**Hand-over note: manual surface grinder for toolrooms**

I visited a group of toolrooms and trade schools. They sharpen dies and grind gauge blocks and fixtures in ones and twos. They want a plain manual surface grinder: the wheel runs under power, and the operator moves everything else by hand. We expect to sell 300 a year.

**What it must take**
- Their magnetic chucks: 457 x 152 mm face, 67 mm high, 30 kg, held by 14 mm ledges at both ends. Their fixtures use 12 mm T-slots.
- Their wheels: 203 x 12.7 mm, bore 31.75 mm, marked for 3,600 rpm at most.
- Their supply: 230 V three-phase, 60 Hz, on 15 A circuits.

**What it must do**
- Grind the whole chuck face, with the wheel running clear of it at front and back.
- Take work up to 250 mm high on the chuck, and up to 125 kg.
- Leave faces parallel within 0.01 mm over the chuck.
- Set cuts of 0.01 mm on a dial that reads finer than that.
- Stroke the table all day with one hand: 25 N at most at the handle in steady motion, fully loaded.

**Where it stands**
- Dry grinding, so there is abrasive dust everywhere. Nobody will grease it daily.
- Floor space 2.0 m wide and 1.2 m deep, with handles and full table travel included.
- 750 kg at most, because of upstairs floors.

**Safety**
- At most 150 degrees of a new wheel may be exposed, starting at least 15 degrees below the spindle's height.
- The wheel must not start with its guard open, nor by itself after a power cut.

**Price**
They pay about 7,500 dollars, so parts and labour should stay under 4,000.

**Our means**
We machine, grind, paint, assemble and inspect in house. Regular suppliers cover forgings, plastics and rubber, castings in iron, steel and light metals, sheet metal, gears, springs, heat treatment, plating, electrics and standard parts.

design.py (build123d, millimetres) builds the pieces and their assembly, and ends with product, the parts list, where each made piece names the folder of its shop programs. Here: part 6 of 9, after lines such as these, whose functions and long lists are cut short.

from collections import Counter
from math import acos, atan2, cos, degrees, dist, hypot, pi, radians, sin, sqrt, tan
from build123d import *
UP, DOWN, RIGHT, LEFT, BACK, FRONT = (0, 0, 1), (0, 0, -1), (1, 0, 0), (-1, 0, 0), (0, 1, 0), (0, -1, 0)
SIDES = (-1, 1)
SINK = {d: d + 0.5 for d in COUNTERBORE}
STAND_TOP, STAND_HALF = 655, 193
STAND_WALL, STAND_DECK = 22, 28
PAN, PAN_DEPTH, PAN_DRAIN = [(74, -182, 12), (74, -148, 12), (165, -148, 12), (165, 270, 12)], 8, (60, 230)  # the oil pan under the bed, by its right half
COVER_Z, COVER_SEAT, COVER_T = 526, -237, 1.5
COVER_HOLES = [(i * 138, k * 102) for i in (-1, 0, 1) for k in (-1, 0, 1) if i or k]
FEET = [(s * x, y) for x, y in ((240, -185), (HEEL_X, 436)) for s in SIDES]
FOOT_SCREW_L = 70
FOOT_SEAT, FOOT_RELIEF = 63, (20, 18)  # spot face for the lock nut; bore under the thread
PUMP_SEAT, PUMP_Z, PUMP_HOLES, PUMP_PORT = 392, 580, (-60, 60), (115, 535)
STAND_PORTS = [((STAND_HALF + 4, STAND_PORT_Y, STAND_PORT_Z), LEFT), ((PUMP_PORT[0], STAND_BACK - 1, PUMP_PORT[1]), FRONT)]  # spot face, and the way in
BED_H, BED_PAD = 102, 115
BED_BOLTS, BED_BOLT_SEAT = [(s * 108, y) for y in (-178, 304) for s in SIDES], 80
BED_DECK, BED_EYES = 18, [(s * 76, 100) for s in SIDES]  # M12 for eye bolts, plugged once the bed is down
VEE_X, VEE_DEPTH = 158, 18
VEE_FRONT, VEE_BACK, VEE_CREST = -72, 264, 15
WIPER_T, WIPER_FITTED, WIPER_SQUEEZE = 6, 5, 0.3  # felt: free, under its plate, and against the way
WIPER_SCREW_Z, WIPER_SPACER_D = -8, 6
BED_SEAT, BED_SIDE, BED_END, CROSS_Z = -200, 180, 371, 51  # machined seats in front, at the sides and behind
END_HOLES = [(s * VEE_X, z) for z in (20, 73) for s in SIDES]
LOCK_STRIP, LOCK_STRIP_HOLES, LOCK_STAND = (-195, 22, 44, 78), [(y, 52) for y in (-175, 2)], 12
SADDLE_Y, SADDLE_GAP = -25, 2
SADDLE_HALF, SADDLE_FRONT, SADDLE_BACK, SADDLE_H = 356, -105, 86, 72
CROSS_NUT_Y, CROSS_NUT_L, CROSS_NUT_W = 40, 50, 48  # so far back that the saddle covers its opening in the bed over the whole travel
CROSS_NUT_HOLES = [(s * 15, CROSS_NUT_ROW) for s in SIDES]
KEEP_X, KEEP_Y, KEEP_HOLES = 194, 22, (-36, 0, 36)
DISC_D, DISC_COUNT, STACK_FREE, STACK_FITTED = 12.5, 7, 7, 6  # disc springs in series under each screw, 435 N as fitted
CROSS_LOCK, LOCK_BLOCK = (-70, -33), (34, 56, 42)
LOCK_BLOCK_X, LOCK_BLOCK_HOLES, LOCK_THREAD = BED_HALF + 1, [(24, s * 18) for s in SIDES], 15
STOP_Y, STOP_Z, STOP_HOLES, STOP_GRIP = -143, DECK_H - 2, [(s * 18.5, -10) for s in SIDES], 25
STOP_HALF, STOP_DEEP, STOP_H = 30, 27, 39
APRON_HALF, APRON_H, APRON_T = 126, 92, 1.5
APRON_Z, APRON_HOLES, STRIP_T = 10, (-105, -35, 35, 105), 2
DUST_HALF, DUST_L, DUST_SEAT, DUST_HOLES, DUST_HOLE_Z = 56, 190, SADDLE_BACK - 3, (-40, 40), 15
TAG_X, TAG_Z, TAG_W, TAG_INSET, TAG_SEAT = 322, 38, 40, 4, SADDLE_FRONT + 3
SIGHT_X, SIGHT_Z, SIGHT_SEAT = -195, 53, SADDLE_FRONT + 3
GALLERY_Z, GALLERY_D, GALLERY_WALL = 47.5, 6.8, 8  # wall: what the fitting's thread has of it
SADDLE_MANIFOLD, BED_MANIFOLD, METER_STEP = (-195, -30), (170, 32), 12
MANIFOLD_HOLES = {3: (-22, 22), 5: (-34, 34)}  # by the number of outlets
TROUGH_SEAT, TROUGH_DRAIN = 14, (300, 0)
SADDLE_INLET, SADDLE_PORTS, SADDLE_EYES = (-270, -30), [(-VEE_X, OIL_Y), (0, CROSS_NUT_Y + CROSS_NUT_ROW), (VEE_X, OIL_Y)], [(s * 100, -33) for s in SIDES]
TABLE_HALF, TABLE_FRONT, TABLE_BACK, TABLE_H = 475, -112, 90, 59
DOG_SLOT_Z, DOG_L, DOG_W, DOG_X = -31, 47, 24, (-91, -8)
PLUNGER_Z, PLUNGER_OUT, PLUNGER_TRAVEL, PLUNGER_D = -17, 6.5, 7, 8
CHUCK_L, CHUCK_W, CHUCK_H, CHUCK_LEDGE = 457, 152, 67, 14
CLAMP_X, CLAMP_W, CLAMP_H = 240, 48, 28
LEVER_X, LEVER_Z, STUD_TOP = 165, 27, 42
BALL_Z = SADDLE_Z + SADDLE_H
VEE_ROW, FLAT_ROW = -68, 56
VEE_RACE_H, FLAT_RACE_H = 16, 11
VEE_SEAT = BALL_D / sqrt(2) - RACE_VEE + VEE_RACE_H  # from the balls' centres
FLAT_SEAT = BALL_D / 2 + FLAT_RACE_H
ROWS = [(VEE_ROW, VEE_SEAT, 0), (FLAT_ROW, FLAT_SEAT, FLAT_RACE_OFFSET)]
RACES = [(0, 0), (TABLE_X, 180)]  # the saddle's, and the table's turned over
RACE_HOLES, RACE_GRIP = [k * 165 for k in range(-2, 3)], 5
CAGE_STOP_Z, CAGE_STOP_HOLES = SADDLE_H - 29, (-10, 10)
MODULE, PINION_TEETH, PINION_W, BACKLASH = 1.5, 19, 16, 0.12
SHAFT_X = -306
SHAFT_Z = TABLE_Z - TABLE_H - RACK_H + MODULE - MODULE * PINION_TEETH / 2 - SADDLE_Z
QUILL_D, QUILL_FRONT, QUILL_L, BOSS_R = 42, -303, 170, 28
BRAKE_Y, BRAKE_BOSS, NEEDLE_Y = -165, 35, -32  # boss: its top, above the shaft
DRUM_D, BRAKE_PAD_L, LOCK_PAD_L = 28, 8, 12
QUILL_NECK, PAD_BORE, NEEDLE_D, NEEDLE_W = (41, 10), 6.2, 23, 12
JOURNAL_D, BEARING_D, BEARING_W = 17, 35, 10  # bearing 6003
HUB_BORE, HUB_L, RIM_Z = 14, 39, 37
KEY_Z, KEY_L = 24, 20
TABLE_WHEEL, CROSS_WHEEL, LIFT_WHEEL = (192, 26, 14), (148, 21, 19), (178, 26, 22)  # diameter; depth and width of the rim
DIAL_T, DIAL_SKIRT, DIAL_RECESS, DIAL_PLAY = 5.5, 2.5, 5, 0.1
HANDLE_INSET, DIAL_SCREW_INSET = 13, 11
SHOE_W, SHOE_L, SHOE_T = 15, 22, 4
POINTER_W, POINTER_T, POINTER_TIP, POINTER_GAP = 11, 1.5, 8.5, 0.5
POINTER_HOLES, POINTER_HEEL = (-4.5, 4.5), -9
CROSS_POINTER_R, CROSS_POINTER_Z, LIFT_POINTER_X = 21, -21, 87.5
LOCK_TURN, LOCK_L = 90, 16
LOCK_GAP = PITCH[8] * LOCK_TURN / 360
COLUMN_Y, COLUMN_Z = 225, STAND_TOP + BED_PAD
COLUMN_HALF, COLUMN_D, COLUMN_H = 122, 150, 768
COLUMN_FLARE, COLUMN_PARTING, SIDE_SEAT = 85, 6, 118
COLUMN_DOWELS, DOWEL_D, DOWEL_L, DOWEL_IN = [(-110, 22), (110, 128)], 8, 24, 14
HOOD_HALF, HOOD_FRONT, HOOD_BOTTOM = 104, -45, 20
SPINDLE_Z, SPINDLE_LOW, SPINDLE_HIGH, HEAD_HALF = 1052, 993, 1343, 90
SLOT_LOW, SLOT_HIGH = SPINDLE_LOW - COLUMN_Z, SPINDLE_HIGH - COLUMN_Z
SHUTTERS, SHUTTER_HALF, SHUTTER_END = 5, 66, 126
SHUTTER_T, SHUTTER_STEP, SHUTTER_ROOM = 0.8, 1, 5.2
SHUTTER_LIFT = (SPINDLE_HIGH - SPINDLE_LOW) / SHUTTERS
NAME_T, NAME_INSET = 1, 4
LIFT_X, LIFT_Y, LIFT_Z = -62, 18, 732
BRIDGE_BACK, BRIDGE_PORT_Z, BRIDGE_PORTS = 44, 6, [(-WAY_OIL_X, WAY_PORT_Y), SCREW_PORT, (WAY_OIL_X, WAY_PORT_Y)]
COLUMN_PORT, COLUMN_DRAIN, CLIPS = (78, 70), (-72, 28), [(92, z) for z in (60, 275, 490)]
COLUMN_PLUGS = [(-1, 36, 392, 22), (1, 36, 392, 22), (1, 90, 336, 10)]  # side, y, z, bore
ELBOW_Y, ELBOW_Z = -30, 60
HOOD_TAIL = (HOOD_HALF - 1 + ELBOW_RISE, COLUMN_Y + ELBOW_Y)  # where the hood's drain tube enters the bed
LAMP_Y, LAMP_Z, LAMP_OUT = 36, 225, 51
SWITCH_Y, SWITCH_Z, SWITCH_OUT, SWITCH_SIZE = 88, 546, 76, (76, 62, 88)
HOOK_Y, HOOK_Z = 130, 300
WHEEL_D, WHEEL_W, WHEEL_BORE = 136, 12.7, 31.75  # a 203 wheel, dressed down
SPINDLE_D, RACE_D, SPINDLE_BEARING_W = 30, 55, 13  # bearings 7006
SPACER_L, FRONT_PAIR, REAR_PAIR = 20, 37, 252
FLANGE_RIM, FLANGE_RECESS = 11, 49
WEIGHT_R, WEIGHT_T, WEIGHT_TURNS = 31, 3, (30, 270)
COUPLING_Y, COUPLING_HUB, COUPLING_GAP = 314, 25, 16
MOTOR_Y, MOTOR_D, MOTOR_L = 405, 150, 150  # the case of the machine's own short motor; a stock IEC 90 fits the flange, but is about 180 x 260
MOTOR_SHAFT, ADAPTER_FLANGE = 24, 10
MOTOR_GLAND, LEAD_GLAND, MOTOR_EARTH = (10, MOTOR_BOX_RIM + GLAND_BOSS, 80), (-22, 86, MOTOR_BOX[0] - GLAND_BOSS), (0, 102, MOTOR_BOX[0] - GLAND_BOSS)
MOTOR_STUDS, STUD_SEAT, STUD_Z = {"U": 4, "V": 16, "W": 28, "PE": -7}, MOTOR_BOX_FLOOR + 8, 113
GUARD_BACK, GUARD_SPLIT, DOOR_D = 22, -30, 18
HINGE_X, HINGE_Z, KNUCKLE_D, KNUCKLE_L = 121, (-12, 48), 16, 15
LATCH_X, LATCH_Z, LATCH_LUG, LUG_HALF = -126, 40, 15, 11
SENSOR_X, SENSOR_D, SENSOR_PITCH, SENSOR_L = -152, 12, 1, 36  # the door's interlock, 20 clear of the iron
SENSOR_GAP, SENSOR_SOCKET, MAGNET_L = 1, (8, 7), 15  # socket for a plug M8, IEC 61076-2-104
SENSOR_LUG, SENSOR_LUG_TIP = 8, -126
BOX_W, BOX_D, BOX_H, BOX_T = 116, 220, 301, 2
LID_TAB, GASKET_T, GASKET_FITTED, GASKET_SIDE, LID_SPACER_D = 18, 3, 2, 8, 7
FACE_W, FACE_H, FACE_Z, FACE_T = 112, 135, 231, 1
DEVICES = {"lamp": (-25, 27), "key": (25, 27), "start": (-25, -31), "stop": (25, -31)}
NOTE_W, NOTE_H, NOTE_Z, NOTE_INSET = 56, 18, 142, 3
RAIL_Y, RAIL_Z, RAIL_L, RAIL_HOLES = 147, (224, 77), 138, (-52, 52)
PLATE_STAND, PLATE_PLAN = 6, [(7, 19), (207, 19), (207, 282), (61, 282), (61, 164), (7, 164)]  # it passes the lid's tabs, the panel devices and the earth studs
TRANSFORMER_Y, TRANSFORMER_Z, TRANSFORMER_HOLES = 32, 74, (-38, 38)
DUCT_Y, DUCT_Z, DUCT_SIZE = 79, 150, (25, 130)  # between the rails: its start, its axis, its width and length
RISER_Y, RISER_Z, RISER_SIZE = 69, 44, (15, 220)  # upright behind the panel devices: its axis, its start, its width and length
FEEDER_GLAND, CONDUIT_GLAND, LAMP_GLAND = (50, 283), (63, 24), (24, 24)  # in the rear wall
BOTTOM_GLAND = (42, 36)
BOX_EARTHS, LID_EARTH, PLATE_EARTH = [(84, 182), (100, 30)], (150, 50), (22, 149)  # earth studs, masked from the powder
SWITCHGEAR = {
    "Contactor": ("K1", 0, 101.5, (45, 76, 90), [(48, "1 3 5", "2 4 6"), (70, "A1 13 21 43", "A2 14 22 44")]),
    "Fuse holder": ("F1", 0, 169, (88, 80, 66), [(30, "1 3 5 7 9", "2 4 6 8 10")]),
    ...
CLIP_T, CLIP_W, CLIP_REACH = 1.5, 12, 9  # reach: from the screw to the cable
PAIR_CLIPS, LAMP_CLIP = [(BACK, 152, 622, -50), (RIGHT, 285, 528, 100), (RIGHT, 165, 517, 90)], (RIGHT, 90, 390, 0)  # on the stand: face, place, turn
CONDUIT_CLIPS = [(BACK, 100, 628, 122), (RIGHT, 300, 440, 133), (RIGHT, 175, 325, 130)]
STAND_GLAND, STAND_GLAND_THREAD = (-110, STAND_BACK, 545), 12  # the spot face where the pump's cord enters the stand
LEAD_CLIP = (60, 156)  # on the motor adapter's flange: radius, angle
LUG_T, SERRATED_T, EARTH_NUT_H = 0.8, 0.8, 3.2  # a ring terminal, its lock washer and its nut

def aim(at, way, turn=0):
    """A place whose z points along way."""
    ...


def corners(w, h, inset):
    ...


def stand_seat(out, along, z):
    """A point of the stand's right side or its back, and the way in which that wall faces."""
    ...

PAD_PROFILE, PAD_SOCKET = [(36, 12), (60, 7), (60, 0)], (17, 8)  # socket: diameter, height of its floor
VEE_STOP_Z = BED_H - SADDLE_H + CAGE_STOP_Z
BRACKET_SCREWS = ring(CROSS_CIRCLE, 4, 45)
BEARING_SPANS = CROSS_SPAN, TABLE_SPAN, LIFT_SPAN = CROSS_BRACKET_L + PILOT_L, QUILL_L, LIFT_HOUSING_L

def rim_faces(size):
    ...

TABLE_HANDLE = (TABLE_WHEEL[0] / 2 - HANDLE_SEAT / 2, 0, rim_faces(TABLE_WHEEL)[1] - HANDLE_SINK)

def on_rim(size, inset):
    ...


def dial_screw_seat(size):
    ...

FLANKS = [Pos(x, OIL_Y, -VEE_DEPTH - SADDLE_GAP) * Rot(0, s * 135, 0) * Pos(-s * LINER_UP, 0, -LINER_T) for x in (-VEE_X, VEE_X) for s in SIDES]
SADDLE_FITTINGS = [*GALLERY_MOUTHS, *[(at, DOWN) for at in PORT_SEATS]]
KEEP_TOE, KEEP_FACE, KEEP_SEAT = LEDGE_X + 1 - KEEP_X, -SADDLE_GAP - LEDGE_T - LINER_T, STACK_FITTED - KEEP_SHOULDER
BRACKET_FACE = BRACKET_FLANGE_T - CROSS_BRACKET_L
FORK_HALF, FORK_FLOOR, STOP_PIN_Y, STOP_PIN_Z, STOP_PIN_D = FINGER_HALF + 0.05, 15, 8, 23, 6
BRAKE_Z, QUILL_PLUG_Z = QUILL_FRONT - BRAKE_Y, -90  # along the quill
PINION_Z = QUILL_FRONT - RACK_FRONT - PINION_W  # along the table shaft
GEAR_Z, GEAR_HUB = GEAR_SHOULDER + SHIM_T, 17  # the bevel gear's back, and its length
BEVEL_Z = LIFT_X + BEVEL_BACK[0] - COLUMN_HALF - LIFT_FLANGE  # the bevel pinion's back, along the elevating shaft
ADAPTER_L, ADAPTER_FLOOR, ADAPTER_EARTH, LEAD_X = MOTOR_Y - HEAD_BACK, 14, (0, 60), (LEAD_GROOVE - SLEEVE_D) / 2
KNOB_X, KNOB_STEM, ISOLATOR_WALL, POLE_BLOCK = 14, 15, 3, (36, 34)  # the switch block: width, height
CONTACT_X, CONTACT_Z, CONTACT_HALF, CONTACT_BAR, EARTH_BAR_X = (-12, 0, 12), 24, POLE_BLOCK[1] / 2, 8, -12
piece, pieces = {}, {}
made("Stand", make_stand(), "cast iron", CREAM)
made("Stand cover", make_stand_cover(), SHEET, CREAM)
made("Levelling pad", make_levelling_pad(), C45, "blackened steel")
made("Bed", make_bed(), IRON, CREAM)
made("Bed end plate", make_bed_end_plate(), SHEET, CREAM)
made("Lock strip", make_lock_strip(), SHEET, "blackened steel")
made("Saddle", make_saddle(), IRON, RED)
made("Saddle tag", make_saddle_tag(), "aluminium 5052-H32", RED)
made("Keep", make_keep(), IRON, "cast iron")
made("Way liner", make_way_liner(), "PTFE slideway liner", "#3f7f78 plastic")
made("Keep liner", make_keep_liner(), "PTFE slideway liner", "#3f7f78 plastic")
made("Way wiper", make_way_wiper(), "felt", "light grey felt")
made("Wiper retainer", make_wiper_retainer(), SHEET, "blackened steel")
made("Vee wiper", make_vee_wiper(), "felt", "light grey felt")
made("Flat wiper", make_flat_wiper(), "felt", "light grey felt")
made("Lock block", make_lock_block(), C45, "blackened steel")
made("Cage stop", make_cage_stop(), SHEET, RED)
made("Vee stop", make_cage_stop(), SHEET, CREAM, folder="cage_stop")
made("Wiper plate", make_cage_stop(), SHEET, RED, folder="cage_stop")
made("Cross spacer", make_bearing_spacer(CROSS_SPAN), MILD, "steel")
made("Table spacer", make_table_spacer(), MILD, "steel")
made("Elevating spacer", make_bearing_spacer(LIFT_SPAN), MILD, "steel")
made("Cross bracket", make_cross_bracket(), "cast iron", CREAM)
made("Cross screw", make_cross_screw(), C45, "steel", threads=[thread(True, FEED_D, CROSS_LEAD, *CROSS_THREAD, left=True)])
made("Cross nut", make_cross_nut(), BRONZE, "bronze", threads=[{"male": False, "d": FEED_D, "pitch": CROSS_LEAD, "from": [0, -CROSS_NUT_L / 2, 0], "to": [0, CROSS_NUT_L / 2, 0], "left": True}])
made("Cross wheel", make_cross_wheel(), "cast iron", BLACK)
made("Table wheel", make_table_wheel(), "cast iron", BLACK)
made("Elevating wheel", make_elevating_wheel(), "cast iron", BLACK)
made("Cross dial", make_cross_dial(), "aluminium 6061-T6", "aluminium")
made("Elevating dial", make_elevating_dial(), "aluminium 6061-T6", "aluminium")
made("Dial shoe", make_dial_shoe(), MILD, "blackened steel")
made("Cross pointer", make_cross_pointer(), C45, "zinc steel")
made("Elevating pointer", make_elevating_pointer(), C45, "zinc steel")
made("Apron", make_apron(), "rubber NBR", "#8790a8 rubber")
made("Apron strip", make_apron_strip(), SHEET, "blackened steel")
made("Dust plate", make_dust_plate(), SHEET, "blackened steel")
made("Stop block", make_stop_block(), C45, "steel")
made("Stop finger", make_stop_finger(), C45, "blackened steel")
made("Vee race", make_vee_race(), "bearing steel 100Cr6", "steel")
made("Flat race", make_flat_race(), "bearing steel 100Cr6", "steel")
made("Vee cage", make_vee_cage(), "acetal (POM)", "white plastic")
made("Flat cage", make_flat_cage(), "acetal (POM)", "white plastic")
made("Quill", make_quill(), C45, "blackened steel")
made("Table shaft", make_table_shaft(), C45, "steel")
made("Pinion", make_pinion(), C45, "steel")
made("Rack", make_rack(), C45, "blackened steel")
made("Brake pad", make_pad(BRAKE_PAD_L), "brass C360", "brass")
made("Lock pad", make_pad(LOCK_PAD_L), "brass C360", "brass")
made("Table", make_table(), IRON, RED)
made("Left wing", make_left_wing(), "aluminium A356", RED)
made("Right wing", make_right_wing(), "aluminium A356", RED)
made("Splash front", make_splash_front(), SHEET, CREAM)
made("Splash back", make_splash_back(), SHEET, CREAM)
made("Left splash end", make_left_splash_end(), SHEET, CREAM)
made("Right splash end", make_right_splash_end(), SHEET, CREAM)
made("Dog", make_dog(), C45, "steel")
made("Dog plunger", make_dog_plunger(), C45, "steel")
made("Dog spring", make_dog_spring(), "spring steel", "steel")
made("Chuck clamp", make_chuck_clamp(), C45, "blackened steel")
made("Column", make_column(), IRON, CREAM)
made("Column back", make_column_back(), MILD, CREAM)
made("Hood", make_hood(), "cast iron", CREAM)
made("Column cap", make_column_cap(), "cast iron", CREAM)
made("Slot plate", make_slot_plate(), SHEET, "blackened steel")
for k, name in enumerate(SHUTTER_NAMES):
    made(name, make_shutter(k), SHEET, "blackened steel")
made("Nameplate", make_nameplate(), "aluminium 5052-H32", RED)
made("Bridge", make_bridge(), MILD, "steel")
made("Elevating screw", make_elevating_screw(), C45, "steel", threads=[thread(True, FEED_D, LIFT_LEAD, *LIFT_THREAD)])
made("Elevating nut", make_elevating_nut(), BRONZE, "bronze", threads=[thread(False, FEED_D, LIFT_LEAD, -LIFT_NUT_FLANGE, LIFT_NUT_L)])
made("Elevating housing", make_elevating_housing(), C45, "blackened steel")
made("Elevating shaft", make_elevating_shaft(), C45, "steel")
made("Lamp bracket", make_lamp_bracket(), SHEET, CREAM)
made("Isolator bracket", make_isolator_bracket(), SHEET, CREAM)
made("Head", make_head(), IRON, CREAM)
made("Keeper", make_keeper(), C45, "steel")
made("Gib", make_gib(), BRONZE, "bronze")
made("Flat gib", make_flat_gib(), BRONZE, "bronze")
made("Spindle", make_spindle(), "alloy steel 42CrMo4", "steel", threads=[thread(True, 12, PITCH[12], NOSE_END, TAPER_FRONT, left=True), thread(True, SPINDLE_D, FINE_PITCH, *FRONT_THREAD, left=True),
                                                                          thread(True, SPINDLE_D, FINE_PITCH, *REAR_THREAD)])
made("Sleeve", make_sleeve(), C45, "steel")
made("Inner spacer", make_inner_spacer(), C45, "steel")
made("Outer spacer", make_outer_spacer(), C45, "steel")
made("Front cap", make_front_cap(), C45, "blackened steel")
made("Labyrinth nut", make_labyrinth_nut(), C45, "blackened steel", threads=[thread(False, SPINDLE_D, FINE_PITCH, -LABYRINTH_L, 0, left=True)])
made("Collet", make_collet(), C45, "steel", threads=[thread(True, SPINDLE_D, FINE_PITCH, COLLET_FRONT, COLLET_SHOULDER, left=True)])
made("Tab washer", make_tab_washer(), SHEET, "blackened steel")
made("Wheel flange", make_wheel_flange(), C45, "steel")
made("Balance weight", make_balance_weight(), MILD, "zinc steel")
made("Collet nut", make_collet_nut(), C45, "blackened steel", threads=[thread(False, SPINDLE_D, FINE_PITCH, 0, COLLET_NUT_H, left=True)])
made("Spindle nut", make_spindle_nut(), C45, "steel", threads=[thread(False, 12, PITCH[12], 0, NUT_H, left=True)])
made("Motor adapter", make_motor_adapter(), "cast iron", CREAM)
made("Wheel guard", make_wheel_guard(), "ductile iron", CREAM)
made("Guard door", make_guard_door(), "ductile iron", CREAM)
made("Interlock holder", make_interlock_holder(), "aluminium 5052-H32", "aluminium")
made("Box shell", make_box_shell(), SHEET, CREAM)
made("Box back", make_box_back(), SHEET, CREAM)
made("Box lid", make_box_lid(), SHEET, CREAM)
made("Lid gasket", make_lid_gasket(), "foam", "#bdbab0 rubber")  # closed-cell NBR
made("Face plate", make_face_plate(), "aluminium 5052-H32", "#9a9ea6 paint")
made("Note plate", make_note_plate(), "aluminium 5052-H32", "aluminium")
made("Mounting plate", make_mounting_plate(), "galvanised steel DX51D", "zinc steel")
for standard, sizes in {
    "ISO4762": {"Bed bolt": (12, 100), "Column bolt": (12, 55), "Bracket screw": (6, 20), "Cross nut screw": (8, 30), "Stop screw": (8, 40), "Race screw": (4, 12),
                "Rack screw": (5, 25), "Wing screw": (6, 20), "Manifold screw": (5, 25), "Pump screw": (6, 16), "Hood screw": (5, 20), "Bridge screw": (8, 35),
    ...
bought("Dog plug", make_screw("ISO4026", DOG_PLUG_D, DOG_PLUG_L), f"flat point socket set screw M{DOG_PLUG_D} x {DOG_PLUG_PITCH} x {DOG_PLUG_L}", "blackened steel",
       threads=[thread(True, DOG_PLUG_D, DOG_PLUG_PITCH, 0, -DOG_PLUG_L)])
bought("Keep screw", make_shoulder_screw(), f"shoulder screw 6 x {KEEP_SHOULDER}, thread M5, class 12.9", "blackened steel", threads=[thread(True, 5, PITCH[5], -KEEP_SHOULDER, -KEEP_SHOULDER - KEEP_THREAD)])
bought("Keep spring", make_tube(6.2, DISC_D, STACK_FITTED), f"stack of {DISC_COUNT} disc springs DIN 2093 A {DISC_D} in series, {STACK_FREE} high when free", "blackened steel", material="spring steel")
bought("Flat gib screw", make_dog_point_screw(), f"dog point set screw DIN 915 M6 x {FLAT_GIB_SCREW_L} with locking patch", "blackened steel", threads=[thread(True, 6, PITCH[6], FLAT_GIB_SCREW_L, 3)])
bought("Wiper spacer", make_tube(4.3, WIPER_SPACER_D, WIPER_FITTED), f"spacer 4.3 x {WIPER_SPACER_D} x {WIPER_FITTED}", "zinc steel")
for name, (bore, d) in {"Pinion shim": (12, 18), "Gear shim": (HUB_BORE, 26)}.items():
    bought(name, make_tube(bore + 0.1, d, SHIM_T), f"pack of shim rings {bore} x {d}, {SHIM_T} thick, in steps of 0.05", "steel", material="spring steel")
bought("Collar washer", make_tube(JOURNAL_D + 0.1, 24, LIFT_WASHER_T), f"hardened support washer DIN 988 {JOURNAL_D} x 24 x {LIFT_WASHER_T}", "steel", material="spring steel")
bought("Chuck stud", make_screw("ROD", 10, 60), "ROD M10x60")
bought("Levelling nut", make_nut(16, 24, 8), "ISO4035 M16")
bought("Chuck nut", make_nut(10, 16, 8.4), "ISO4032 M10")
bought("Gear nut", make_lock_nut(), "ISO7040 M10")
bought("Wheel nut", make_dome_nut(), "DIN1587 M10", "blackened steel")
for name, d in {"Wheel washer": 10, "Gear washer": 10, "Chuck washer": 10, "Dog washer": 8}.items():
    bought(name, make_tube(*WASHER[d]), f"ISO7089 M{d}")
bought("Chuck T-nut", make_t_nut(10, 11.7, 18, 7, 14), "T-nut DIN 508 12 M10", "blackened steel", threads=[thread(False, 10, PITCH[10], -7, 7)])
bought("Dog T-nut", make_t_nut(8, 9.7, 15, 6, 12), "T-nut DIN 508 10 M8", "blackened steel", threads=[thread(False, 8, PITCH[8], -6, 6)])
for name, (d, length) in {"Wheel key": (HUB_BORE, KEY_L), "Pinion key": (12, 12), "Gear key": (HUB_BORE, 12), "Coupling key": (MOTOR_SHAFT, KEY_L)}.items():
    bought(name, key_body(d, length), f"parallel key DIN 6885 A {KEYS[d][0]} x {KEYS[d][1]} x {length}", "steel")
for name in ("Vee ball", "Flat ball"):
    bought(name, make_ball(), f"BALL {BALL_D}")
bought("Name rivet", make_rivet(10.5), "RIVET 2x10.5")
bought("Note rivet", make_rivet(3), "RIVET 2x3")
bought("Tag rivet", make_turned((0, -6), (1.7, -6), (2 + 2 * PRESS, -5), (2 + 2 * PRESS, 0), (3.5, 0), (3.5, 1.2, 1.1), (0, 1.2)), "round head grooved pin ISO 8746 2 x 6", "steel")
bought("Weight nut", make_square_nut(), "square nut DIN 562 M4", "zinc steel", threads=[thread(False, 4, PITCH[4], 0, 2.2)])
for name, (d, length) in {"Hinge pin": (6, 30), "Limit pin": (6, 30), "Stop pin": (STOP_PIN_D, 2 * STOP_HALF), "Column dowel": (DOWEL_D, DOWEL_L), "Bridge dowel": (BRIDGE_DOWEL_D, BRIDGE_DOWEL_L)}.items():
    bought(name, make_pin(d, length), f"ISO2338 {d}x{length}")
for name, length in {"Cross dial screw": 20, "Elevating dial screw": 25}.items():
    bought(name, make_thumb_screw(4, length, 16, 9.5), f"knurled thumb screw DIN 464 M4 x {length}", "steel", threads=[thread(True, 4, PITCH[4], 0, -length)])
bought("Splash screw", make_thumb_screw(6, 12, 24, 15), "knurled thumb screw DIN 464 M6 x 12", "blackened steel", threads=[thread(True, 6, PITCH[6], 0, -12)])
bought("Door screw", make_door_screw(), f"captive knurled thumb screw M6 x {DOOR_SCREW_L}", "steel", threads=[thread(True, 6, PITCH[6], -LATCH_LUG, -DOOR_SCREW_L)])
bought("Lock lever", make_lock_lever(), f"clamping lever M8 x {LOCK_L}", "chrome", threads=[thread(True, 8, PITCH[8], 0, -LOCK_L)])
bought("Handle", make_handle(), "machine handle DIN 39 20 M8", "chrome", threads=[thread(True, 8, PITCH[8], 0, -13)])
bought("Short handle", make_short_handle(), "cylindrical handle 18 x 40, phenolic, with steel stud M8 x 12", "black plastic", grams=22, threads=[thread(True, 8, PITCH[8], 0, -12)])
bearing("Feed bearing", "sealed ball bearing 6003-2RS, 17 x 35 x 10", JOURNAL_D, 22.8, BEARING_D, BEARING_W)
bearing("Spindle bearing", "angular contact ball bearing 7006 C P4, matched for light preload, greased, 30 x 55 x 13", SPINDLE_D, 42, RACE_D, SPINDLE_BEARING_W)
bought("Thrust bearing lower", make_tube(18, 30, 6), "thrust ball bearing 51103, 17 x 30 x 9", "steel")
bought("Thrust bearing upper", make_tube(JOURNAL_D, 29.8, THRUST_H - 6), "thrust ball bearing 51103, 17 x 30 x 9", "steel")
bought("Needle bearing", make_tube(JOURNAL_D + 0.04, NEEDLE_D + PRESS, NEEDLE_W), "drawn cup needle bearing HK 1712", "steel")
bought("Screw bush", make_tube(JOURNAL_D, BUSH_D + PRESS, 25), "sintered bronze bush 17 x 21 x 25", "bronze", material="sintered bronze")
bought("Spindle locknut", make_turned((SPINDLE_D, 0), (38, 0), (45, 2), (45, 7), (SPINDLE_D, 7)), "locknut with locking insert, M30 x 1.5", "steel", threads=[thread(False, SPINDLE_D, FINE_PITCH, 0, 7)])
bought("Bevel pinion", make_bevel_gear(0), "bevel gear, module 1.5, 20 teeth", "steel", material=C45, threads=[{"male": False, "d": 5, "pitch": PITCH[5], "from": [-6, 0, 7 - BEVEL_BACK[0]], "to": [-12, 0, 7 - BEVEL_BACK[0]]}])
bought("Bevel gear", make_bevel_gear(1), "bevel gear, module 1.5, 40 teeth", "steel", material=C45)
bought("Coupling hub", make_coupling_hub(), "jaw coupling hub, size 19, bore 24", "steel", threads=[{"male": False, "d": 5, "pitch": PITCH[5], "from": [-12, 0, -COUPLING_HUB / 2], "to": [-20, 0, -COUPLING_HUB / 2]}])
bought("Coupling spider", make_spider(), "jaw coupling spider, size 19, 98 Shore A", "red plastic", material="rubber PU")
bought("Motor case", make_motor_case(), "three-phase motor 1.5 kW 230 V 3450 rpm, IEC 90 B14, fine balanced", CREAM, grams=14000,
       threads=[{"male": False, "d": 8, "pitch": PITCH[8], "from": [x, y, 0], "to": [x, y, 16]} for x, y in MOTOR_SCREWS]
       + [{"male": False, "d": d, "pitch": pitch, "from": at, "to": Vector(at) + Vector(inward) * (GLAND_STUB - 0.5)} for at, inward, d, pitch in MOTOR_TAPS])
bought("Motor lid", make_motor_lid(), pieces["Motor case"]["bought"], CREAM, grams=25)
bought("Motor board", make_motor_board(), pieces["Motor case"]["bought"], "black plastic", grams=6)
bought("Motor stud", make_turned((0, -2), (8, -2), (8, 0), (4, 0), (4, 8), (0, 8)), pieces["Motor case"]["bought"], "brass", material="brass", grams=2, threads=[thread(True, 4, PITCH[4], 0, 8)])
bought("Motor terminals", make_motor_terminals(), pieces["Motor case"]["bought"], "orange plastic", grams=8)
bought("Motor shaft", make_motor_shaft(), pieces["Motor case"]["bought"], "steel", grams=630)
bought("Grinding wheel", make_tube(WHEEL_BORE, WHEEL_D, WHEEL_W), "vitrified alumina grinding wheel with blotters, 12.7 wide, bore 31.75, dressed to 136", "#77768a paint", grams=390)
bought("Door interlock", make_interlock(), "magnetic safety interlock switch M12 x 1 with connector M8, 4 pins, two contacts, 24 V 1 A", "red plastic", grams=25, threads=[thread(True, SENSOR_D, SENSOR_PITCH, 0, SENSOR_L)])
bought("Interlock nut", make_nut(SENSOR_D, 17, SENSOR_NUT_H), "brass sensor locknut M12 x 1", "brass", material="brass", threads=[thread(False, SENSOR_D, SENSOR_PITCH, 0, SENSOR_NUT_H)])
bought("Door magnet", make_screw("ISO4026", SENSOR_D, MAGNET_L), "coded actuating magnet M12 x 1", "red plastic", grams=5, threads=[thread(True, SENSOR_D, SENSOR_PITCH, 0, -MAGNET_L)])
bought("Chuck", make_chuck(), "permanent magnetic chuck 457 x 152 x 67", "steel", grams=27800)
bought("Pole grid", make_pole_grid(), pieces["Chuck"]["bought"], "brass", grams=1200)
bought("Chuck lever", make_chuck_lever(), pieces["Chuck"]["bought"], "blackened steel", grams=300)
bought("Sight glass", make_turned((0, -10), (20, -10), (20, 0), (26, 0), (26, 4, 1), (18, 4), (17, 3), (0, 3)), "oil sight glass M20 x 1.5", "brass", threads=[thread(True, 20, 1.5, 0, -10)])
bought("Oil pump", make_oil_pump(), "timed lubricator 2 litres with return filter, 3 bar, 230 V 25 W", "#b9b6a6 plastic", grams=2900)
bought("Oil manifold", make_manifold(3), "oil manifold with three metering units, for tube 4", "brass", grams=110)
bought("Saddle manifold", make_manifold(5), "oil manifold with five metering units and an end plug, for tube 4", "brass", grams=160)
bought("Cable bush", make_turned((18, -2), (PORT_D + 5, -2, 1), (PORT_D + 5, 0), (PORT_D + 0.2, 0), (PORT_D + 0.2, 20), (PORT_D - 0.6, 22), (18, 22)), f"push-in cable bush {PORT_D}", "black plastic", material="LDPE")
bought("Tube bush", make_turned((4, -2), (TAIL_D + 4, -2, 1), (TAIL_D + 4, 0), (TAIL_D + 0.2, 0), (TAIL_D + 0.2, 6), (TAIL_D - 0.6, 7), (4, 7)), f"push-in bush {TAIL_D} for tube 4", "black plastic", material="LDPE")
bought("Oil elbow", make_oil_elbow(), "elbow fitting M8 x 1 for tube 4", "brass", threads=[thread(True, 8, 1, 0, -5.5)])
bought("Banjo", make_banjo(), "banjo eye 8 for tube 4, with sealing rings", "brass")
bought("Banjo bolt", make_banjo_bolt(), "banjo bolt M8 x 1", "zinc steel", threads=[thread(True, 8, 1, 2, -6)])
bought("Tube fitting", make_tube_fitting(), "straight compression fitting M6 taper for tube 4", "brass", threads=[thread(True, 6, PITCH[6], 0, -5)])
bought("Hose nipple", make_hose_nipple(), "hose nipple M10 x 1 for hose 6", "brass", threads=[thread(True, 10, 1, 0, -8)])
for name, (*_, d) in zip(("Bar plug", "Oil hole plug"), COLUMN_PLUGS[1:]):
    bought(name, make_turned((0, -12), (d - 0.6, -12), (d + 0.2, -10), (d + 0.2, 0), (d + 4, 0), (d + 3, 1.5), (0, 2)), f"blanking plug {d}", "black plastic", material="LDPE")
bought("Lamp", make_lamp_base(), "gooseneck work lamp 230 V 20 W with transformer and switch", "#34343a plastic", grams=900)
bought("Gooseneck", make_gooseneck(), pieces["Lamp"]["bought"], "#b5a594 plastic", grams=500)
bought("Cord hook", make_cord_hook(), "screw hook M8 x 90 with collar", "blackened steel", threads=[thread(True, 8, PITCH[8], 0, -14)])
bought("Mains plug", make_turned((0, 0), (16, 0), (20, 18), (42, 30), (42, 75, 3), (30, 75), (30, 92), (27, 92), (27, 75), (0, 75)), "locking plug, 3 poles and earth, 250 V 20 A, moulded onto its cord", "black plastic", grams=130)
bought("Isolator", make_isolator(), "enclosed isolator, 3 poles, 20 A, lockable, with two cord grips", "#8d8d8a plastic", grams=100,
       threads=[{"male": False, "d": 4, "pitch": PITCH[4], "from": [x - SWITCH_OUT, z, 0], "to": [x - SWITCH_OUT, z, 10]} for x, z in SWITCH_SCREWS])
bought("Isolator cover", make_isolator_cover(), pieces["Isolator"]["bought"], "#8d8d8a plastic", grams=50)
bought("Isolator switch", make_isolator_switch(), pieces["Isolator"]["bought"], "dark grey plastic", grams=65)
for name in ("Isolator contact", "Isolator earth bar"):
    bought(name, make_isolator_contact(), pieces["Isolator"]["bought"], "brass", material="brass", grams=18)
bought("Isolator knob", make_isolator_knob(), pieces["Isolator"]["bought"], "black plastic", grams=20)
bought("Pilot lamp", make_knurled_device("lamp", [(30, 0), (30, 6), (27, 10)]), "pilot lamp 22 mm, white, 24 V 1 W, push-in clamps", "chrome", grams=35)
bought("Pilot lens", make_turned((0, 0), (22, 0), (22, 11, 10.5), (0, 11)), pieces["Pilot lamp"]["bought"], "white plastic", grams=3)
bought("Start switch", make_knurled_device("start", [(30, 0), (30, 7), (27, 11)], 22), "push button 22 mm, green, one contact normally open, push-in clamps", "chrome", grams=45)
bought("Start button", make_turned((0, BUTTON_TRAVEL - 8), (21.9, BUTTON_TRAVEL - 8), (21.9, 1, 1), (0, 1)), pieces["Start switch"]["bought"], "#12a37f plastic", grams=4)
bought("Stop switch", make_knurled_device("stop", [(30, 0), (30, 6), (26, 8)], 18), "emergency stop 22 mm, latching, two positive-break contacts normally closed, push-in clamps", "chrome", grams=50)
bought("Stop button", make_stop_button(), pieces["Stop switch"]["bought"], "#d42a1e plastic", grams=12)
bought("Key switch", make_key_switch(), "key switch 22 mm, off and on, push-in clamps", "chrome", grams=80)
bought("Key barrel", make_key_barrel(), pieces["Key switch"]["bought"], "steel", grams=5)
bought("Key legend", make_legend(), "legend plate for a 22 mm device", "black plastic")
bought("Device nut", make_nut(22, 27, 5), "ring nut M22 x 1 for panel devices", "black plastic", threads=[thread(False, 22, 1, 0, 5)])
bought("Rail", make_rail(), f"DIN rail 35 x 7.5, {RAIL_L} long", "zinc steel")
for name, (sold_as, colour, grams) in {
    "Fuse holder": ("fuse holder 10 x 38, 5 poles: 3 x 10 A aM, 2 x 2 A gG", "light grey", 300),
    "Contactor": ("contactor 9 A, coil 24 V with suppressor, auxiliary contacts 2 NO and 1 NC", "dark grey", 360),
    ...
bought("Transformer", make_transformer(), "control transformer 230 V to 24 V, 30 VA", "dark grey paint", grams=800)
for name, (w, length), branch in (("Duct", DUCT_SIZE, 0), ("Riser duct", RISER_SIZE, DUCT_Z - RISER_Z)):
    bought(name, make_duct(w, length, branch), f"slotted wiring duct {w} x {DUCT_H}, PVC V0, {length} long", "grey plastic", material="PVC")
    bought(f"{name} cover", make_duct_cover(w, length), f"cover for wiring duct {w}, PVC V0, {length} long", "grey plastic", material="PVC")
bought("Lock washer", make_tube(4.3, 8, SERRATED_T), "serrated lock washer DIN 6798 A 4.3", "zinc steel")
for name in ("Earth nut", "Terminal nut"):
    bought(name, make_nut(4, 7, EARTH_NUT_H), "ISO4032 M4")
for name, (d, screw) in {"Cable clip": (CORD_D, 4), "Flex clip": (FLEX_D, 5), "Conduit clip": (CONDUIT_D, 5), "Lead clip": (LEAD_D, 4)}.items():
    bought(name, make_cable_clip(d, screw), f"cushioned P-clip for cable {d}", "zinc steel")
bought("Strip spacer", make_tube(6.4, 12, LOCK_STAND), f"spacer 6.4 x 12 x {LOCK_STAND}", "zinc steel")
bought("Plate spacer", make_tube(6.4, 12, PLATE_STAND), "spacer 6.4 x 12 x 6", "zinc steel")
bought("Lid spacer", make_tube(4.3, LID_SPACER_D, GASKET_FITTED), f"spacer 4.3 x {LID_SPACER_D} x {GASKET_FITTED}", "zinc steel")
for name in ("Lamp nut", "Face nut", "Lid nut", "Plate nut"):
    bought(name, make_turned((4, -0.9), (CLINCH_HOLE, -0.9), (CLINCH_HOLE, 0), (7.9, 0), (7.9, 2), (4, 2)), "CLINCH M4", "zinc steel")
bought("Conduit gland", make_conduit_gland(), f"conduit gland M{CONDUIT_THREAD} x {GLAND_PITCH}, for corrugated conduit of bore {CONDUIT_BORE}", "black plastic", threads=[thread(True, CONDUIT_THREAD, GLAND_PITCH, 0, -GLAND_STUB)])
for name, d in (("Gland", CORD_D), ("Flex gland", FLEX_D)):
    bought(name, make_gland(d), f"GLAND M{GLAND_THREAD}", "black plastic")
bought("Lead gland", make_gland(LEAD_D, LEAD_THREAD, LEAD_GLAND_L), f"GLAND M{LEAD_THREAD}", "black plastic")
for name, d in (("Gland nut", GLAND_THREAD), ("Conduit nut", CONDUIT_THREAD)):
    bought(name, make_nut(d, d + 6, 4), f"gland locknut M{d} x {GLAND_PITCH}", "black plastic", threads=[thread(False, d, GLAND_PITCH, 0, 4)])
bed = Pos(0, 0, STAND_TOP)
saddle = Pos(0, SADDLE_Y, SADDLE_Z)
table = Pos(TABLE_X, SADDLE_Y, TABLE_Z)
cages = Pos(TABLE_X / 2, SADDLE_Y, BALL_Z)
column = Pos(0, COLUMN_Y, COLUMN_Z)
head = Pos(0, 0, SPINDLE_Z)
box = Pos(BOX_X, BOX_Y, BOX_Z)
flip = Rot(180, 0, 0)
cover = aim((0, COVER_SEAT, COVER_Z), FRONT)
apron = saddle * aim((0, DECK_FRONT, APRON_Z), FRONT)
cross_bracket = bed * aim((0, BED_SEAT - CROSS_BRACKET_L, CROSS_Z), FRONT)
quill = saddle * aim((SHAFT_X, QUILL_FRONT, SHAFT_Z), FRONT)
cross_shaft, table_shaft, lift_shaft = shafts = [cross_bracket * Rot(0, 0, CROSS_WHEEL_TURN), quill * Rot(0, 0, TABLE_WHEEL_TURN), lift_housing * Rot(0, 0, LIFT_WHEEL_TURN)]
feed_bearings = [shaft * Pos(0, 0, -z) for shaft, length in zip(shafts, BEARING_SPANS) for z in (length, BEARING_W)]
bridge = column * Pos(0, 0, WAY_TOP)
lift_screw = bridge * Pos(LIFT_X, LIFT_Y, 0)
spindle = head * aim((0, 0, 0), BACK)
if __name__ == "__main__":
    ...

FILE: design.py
    spindle_bearings = [spindle * Pos(0, 0, y + dy) for y in (FRONT_PAIR, REAR_PAIR) for dy in (0, SPINDLE_BEARING_W + SPACER_L)]
    hubs = [spindle * Pos(0, 0, COUPLING_Y + COUPLING_HUB), spindle * Pos(0, 0, COUPLING_Y + COUPLING_HUB + COUPLING_GAP) * Rot(0, 180, 0)]
    flange = head * aim((0, -WHEEL_W, 0), FRONT)
    weights = [flange * Rot(0, 0, turn) * Pos(WEIGHT_R, 0, FLANGE_RIM) for turn in WEIGHT_TURNS]
    hinge = head * Pos(HINGE_X, GUARD_SPLIT, 0)
    door = hinge * Rot(0, 0, 90) * Pos(-HINGE_X, -GUARD_SPLIT, 0)
    interlock = head * aim((SENSOR_X, GUARD_SPLIT + SENSOR_GAP, 0), BACK)
    motor = spindle * Pos(0, 0, MOTOR_Y)
    motor_gland, lead_gland = motor * aim(MOTOR_GLAND, BACK), motor * aim(LEAD_GLAND, DOWN)
    motor_studs = [motor * aim((x, STUD_SEAT, STUD_Z), BACK, 90) for x in MOTOR_STUDS.values()]
    lead_clip = motor * Rot(0, 0, LEAD_CLIP[1]) * Pos(LEAD_CLIP[0], 0, -ADAPTER_FLANGE) * flip
    holders = [half * aim((SENSOR_X, GUARD_SPLIT + s * SENSOR_LUG, 0), (0, s, 0)) for half, s in ((head, 1), (door, -1))]
    door_screw = door * aim((LATCH_X, GUARD_SPLIT - 2 * LATCH_LUG, LATCH_Z), FRONT)  # backed out into the turns that keep it
    faces = [column * aim((0, HOOD_FRONT, 0), FRONT), column * aim((0, COLUMN_D, 0), BACK, 180)]
    dials = [shaft * Pos(0, 0, rim_faces(size)[0]) for shaft, size in ((cross_shaft, CROSS_WHEEL), (lift_shaft, LIFT_WHEEL))]
    pointers = [cross_bracket * aim((0, CROSS_POINTER_R, CROSS_POINTER_Z), BACK, -90), faces[0] * Pos(LIFT_POINTER_X, LIFT_Z, 0)]
    shutters = [[face * Pos(0, max(SLOT_LOW, SPINDLE_Z - COLUMN_Z - k * SHUTTER_LIFT - 0.5), (k - SHUTTERS) * SHUTTER_STEP) for face in faces] for k in range(SHUTTERS)]
    dogs = [table * Pos(x, TABLE_FRONT - DOG_W / 2, DOG_SLOT_Z) for x in DOG_X]

    plungers = [dog * aim((0, 0, PLUNGER_Z), way) for dog, way in zip(dogs, (RIGHT, LEFT))]
    clamps = [table * Rot(0, 0, turn) * Pos(CLAMP_X, 0, 0) for turn in (180, 0)]
    chuck_lever = table * aim((LEVER_X, -CHUCK_W / 2, LEVER_Z), FRONT)
    locks = [saddle * aim((SHAFT_X, BRAKE_Y, SHAFT_Z + DRUM_D / 2 + BRAKE_PAD_L + LOCK_GAP + LOCK_L), UP, -110),
             saddle * aim((BED_SIDE + LOCK_STAND + STRIP_T + LOCK_PAD_L + LOCK_GAP + LOCK_L, *CROSS_LOCK), RIGHT, 350)]
    lock_block = saddle * Pos(LOCK_BLOCK_X, CROSS_LOCK[0], 0)
    lock_strip = bed * aim((BED_SIDE + LOCK_STAND, 0, 0), RIGHT)
    keeps = [saddle * Pos(s * KEEP_X, KEEP_Y, 0) * Rot(0, 0, 90 - 90 * s) for s in SIDES]
    keep_seats = [at * aim((0, y, KEEP_SEAT), DOWN) for at in keeps for y in KEEP_HOLES]
    wipers = [saddle * aim((s * VEE_X, y, 0), out, turn) for y, out, turn in ((VEE_FRONT, FRONT, 0), (VEE_BACK, BACK, 180)) for s in SIDES]
    vee_stops = [bed * aim((s * VEE_X, BED_SEAT, VEE_STOP_Z), FRONT) for s in SIDES]
    end_plate = bed * aim((0, BED_END, 0), BACK, 180)
    tag = saddle * aim((TAG_X, TAG_SEAT, TAG_Z), FRONT)
    cage_stops = [saddle * aim((s * SADDLE_HALF, row, CAGE_STOP_Z), (s, 0, 0), 90 - 90 * s) for s in SIDES for row, *_ in ROWS]
    manifolds = [bed * aim((-BED_SIDE, *BED_MANIFOLD), LEFT, 180), saddle * Pos(*SADDLE_MANIFOLD, TROUGH_SEAT)]
    shelf = column * Pos(SIDE_SEAT, LAMP_Y, LAMP_Z)
    switch = column * Pos(SIDE_SEAT, SWITCH_Y, SWITCH_Z)
    isolator = switch * aim((SWITCH_OUT, 0, 0), FRONT)
    poles = isolator * Pos(KNOB_X, 0, 0)
    earth_bar = isolator * Pos(EARTH_BAR_X, 0, ISOLATOR_WALL + CONTACT_BAR / 2 - CONTACT_Z)
    knob = poles * Pos(0, 0, SWITCH_SIZE[1])
    panel = box * aim((BOX_W / 2, 0, FACE_Z), FRONT)
    device = {name: panel * Pos(x, z, FACE_T) for name, (x, z) in DEVICES.items()}
    note = box * aim((BOX_W / 2, 0, NOTE_Z), FRONT)
    plate = box * aim((BOX_T + PLATE_STAND, 0, 0), RIGHT)
    gear = plate * Pos(0, 0, BOX_T)
    rails = [gear * Pos(RAIL_Y, z) for z in RAIL_Z]
    unit = {name: gear * Pos(y, RAIL_Z[rail]) for name, (_, rail, y, *_) in SWITCHGEAR.items()}
    transformer = gear * Pos(TRANSFORMER_Y, TRANSFORMER_Z) * Rot(0, 0, -90)
    duct, riser = gear * Pos(DUCT_Y, DUCT_Z), gear * Pos(RISER_Y, RISER_Z) * Rot(0, 0, 90)
    lid = box * aim((BOX_W - BOX_T + GASKET_FITTED, 0, 0), RIGHT)
    feeder_gland, conduit_gland, lamp_gland = [box * aim((x, BOX_D, z), BACK) for x, z in (FEEDER_GLAND, CONDUIT_GLAND, LAMP_GLAND)]
    bottom_gland, stand_gland = box * aim((*BOTTOM_GLAND, 0), DOWN), aim(STAND_GLAND, BACK)
    pump = Pos(0, PUMP_SEAT, PUMP_Z)
    elbows = [column * aim((HOOD_HALF - 1, ELBOW_Y, ELBOW_Z), RIGHT), saddle * aim((*SADDLE_INLET, 0), DOWN, 135)]
    banjo = saddle * Pos(*SADDLE_INLET, TROUGH_SEAT)
    fittings = [*[saddle * aim(at, way) * flip for at, way in SADDLE_FITTINGS], *[bridge * aim((x, BRIDGE_BACK, BRIDGE_PORT_Z), BACK) for x, _ in BRIDGE_PORTS]]
    nipple = aim((*PAN_DRAIN, STAND_TOP - STAND_DECK), DOWN)
    plugs = [column * aim((s * SIDE_SEAT, y, z), (s, 0, 0)) for s, y, z, _ in COLUMN_PLUGS]
    hook = column * aim((SIDE_SEAT, HOOK_Y, HOOK_Z), RIGHT)
    column_clips = [column * aim((x, COLUMN_D, z), BACK) for x, z in CLIPS[::-1]]
    pair_clips, [lamp_clip], conduit_clips = [[aim(*stand_seat(*at), turn) for *at, turn in places] for places in (PAIR_CLIPS, [LAMP_CLIP], CONDUIT_CLIPS)]
    end_screws = [end_plate * Pos(x, z, STRIP_T) for x, z in END_HOLES]
    bed_clip, end_screws[2] = end_screws[2], end_screws[2] * Pos(0, 0, CLIP_T)
    cable_clips = [*column_clips, *[at * Pos(0, 0, CLIP_T) for at in pair_clips]]  # on the stand, the feeder's and the lamp cord's lie back to back under one screw
    flex_clips = [bed_clip, *[at * Rot(0, 0, 180) for at in pair_clips], lamp_clip]
    # Earth points: the wire leaves along x
    studs = [*[box * aim((x, BOX_D - BOX_T, z), FRONT, 90 * s) for s, (x, z) in zip(SIDES, BOX_EARTHS)], gear * Pos(*PLATE_EARTH), lid * aim((*LID_EARTH, 0), DOWN, -90)]
    stud_seats = [at * Pos(0, 0, SERRATED_T + EARTH_NUT_H) for at in studs]
    bonds = [motor * aim((*ADAPTER_EARTH, -ADAPTER_FLANGE), DOWN, -90), motor * aim(MOTOR_EARTH, DOWN, 90)]
    mains_plug = aim((95, 520, 21), LEFT)

    assembly = Compound(children=[
        *[Pos(x, y, 0) * piece["Levelling pad"] for x, y in FEET],  # Levelling pad
        *[Pos(x, y, PAD_SOCKET[1] + FOOT_SCREW_L) * piece["Levelling screw"] for x, y in FEET],  # Levelling screw
        *[Pos(x, y, FOOT_SEAT) * piece["Levelling nut"] for x, y in FEET],  # Levelling nut
        Pos(0, 0, 0) * piece["Stand"],  # Stand-1
        nipple * piece["Hose nipple"],  # Hose nipple-1
        *[aim(at, way) * piece["Cable bush"] for at, way in STAND_PORTS],  # Cable bush
        cover * piece["Stand cover"],  # Stand cover-1
        *[cover * Pos(x, z, COVER_T) * piece["Cover screw"] for x, z in COVER_HOLES],  # Cover screw
        pump * piece["Oil pump"],  # Oil pump-1
        *[pump * aim((x, 3, 0), BACK) * piece["Pump screw"] for x in PUMP_HOLES],  # Pump screw
        bed * piece["Bed"],  # Bed-1
        *[bed * Pos(x, y, BED_BOLT_SEAT) * piece["Bed bolt"] for x, y in BED_BOLTS],  # Bed bolt
        *[bed * Pos(x, y, BED_H) * piece["Bed plug"] for x, y in BED_EYES],  # Bed plug
        bed * aim((*HOOD_TAIL, BED_H), DOWN) * piece["Tube bush"],  # Tube bush-1
        end_plate * piece["Bed end plate"],  # Bed end plate-1
        *[at * piece["End plate screw"] for at in end_screws],  # End plate screw
        *[at * piece["Vee stop"] for at in vee_stops],  # Vee stop
        *[at * Pos(u, 0, STRIP_T) * piece["Vee stop screw"] for at in vee_stops for u in CAGE_STOP_HOLES],  # Vee stop screw
        lock_strip * piece["Lock strip"],  # Lock strip-1
        *[lock_strip * Pos(y, z, -LOCK_STAND) * piece["Strip spacer"] for y, z in LOCK_STRIP_HOLES],  # Strip spacer
        *[lock_strip * Pos(y, z, STRIP_T) * piece["Strip screw"] for y, z in LOCK_STRIP_HOLES],  # Strip screw
        *[column * Pos(x, y, -DOWEL_IN) * piece["Column dowel"] for x, y in COLUMN_DOWELS],  # Column dowel
        manifolds[0] * piece["Oil manifold"],  # Oil manifold-1
        manifolds[1] * piece["Saddle manifold"],  # Saddle manifold-1
        *[at * Pos(u, 0, 16) * piece["Manifold screw"] for at, places in zip(manifolds, MANIFOLD_HOLES.values()) for u in places],  # Manifold screw
        *[at * piece["Oil elbow"] for at in elbows],  # Oil elbow
        banjo * piece["Banjo"],  # Banjo-1
        banjo * piece["Banjo bolt"],  # Banjo bolt-1
        *[at * piece["Tube fitting"] for at in fittings],  # Tube fitting
        saddle * piece["Saddle"],  # Saddle-1
        *[at * piece["Keep"] for at in keeps],  # Keep
        *[at * Pos(KEEP_TOE, 0, KEEP_FACE) * piece["Keep liner"] for at in keeps],  # Keep liner
        *[at * piece["Keep spring"] for at in keep_seats],  # Keep spring
        *[at * Pos(0, 0, STACK_FITTED) * piece["Keep screw"] for at in keep_seats],  # Keep screw
        tag * piece["Saddle tag"],  # Saddle tag-1
        *[tag * Pos(x, z, NAME_T) * piece["Tag rivet"] for x, z in corners(TAG_W, TAG_W, TAG_INSET)],  # Tag rivet
        *[saddle * at * piece["Way liner"] for at in FLANKS],  # Way liner
        *[at * piece["Way wiper"] for at in wipers],  # Way wiper
        *[at * Pos(0, WIPER_SCREW_Z, 0) * piece["Wiper spacer"] for at in wipers],  # Wiper spacer
        *[at * Pos(0, 0, WIPER_FITTED) * piece["Wiper retainer"] for at in wipers],  # Wiper retainer
        *[at * Pos(0, WIPER_SCREW_Z, WIPER_FITTED + STRIP_T) * piece["Wiper screw"] for at in wipers],  # Wiper screw
        saddle * aim((SIGHT_X, SIGHT_SEAT, SIGHT_Z), FRONT) * piece["Sight glass"],  # Sight glass-1
        saddle * aim((SIGHT_X, SADDLE_BACK - 1, GALLERY_Z), BACK) * piece["Gallery plug"],  # Gallery plug-1
        saddle * aim((*TROUGH_DRAIN, 0), DOWN) * piece["Trough plug"],  # Trough plug-1
        lock_block * piece["Lock block"],  # Lock block-1
        *[lock_block * aim((x, y, SINK[6] - LOCK_BLOCK[2]), DOWN) * piece["Lock block screw"] for x, y in LOCK_BLOCK_HOLES],  # Lock block screw
        *[at * piece["Cage stop"] for at in cage_stops],  # Cage stop
        *[at * Pos(0, 0, STRIP_T) * piece["Vee wiper"] for at in cage_stops[::2]],  # Vee wiper
        *[at * Pos(0, 0, STRIP_T) * piece["Flat wiper"] for at in cage_stops[1::2]],  # Flat wiper
        *[at * Pos(u, 0, STRIP_T) * piece["Wiper spacer"] for at in cage_stops for u in CAGE_STOP_HOLES],  # Wiper spacer
        *[at * Pos(0, 0, STRIP_T + WIPER_FITTED) * piece["Wiper plate"] for at in cage_stops],  # Wiper plate
        *[at * Pos(u, 0, 2 * STRIP_T + WIPER_FITTED) * piece["Cage stop screw"] for at in cage_stops for u in CAGE_STOP_HOLES],  # Cage stop screw
        bed * Pos(0, SADDLE_Y + CROSS_NUT_Y, CROSS_Z) * piece["Cross nut"],  # Cross nut-1
        *[saddle * Pos(x, CROSS_NUT_Y + y, TROUGH_SEAT) * piece["Cross nut screw"] for x, y in CROSS_NUT_HOLES],  # Cross nut screw
        cross_bracket * piece["Cross bracket"],  # Cross bracket-1
        *[cross_bracket * Pos(x, y, BRACKET_FACE - SINK[6]) * piece["Bracket screw"] for x, y in BRACKET_SCREWS],  # Bracket screw
        cross_shaft * piece["Cross screw"],  # Cross screw-1
        *[at * piece["Feed bearing inner"] for at in feed_bearings],  # Feed bearing inner
        *[at * piece["Feed bearing outer"] for at in feed_bearings],  # Feed bearing outer
        cross_shaft * Pos(0, 0, BEARING_W - CROSS_SPAN) * piece["Cross spacer"],  # Cross spacer-1
        table_shaft * Pos(0, 0, BEARING_W - TABLE_SPAN) * piece["Table spacer"],  # Table spacer-1
        lift_shaft * Pos(0, 0, BEARING_W - LIFT_SPAN) * piece["Elevating spacer"],  # Elevating spacer-1
        cross_shaft * piece["Cross wheel"],  # Cross wheel-1
        table_shaft * piece["Table wheel"],  # Table wheel-1
        lift_shaft * piece["Elevating wheel"],  # Elevating wheel-1
        *[at * Pos(0, 0, KEY_Z) * piece["Wheel key"] for at in shafts],  # Wheel key
        *[at * Pos(0, 0, HUB_L) * piece["Wheel washer"] for at in shafts],  # Wheel washer
        *[at * Pos(0, 0, HUB_L + 2) * piece["Wheel nut"] for at in shafts],  # Wheel nut
        cross_shaft * Pos(on_rim(CROSS_WHEEL, HANDLE_INSET)) * piece["Handle"],  # Handle-1
        table_shaft * Pos(TABLE_HANDLE) * piece["Handle"],  # Handle-2
        lift_shaft * Pos(on_rim(LIFT_WHEEL, HANDLE_INSET)) * piece["Short handle"],  # Short handle-1
        dials[0] * piece["Cross dial"],  # Cross dial-1
        dials[1] * piece["Elevating dial"],  # Elevating dial-1
        *[at * Pos(DIAL_SCREW_INSET - d / 2, 0, DIAL_RECESS - SHOE_T) * piece["Dial shoe"] for at, (d, *_) in zip(dials, (CROSS_WHEEL, LIFT_WHEEL))],  # Dial shoe
        cross_shaft * Pos(dial_screw_seat(CROSS_WHEEL)) * piece["Cross dial screw"],  # Cross dial screw-1
        lift_shaft * Pos(dial_screw_seat(LIFT_WHEEL)) * piece["Elevating dial screw"],  # Elevating dial screw-1
        pointers[0] * piece["Cross pointer"],  # Cross pointer-1
        pointers[1] * piece["Elevating pointer"],  # Elevating pointer-1
        *[at * Pos(u, 0, POINTER_T) * piece["Pointer screw"] for at in pointers for u in POINTER_HOLES],  # Pointer screw
        apron * piece["Apron"],  # Apron-1
        apron * Pos(0, 0, APRON_T) * piece["Apron strip"],  # Apron strip-1
        *[apron * Pos(x, 0, APRON_T + STRIP_T) * piece["Apron screw"] for x in APRON_HOLES],  # Apron screw
        saddle * Pos(0, DUST_SEAT, 0) * piece["Dust plate"],  # Dust plate-1
        *[saddle * aim((x, DUST_SEAT + COVER_T, DUST_HOLE_Z), BACK) * piece["Dust plate screw"] for x in DUST_HOLES],  # Dust plate screw
        saddle * Pos(0, STOP_Y, STOP_Z) * piece["Stop block"],  # Stop block-1
        saddle * Pos(0, STOP_Y, STOP_Z) * piece["Stop finger"],  # Stop finger-1
        saddle * aim((STOP_HALF, STOP_Y + STOP_PIN_Y, STOP_Z + STOP_PIN_Z), LEFT) * piece["Stop pin"],  # Stop pin-1
        *[saddle * Pos(x, STOP_Y + y, STOP_Z + STOP_GRIP) * piece["Stop screw"] for x, y in STOP_HOLES],  # Stop screw
        quill * piece["Quill"],  # Quill-1
        quill * aim((QUILL_D / 2, 0, QUILL_PLUG_Z), RIGHT) * piece["Quill plug"],  # Quill plug-1
        saddle * aim((SHAFT_X, BRAKE_Y, SHAFT_Z - QUILL_NECK[0] / 2 - 12), DOWN) * piece["Quill screw"],  # Quill screw-1
        table_shaft * piece["Table shaft"],  # Table shaft-1
        saddle * aim((SHAFT_X, NEEDLE_Y, SHAFT_Z), BACK) * piece["Needle bearing"],  # Needle bearing-1
        table_shaft * Pos(0, 0, PINION_Z) * piece["Pinion"],  # Pinion-1
        *[at * piece["Pinion key"] for at in (table_shaft * Pos(0, 0, PINION_Z + PINION_W / 2), lift_shaft * Pos(0, 0, BEVEL_Z - 10))],  # Pinion key
        *[at * piece["Gear washer"] for at in (table_shaft * Pos(0, 0, PINION_Z) * flip, lift_screw * Pos(0, 0, GEAR_Z + GEAR_HUB))],  # Gear washer
        *[at * piece["Gear nut"] for at in (table_shaft * Pos(0, 0, PINION_Z - 2) * flip, lift_screw * Pos(0, 0, GEAR_Z + GEAR_HUB + 2))],  # Gear nut
        saddle * Pos(SHAFT_X, BRAKE_Y, SHAFT_Z + DRUM_D / 2) * piece["Brake pad"],  # Brake pad-1
        saddle * aim((BED_SIDE + LOCK_STAND + STRIP_T, *CROSS_LOCK), RIGHT) * piece["Lock pad"],  # Lock pad-1
        *[at * piece["Lock lever"] for at in locks],  # Lock lever
        *[Pos(x, SADDLE_Y + VEE_ROW, BALL_Z) * Rot(turn, 0, 0) * Pos(0, 0, -VEE_SEAT) * piece["Vee race"] for x, turn in RACES],  # Vee race
        *[Pos(x, SADDLE_Y + FLAT_ROW, BALL_Z) * Rot(turn, 0, 0) * Pos(0, 0, -FLAT_SEAT) * piece["Flat race"] for x, turn in RACES],  # Flat race
        *[Pos(x, SADDLE_Y + row, BALL_Z) * Rot(turn, 0, 0) * Pos(u, offset, RACE_GRIP - seat) * piece["Race screw"] for x, turn in RACES for row, seat, offset in ROWS for u in RACE_HOLES],  # Race screw
        cages * Pos(0, VEE_ROW, VEE_RACE_H - VEE_SEAT) * piece["Vee cage"],  # Vee cage-1
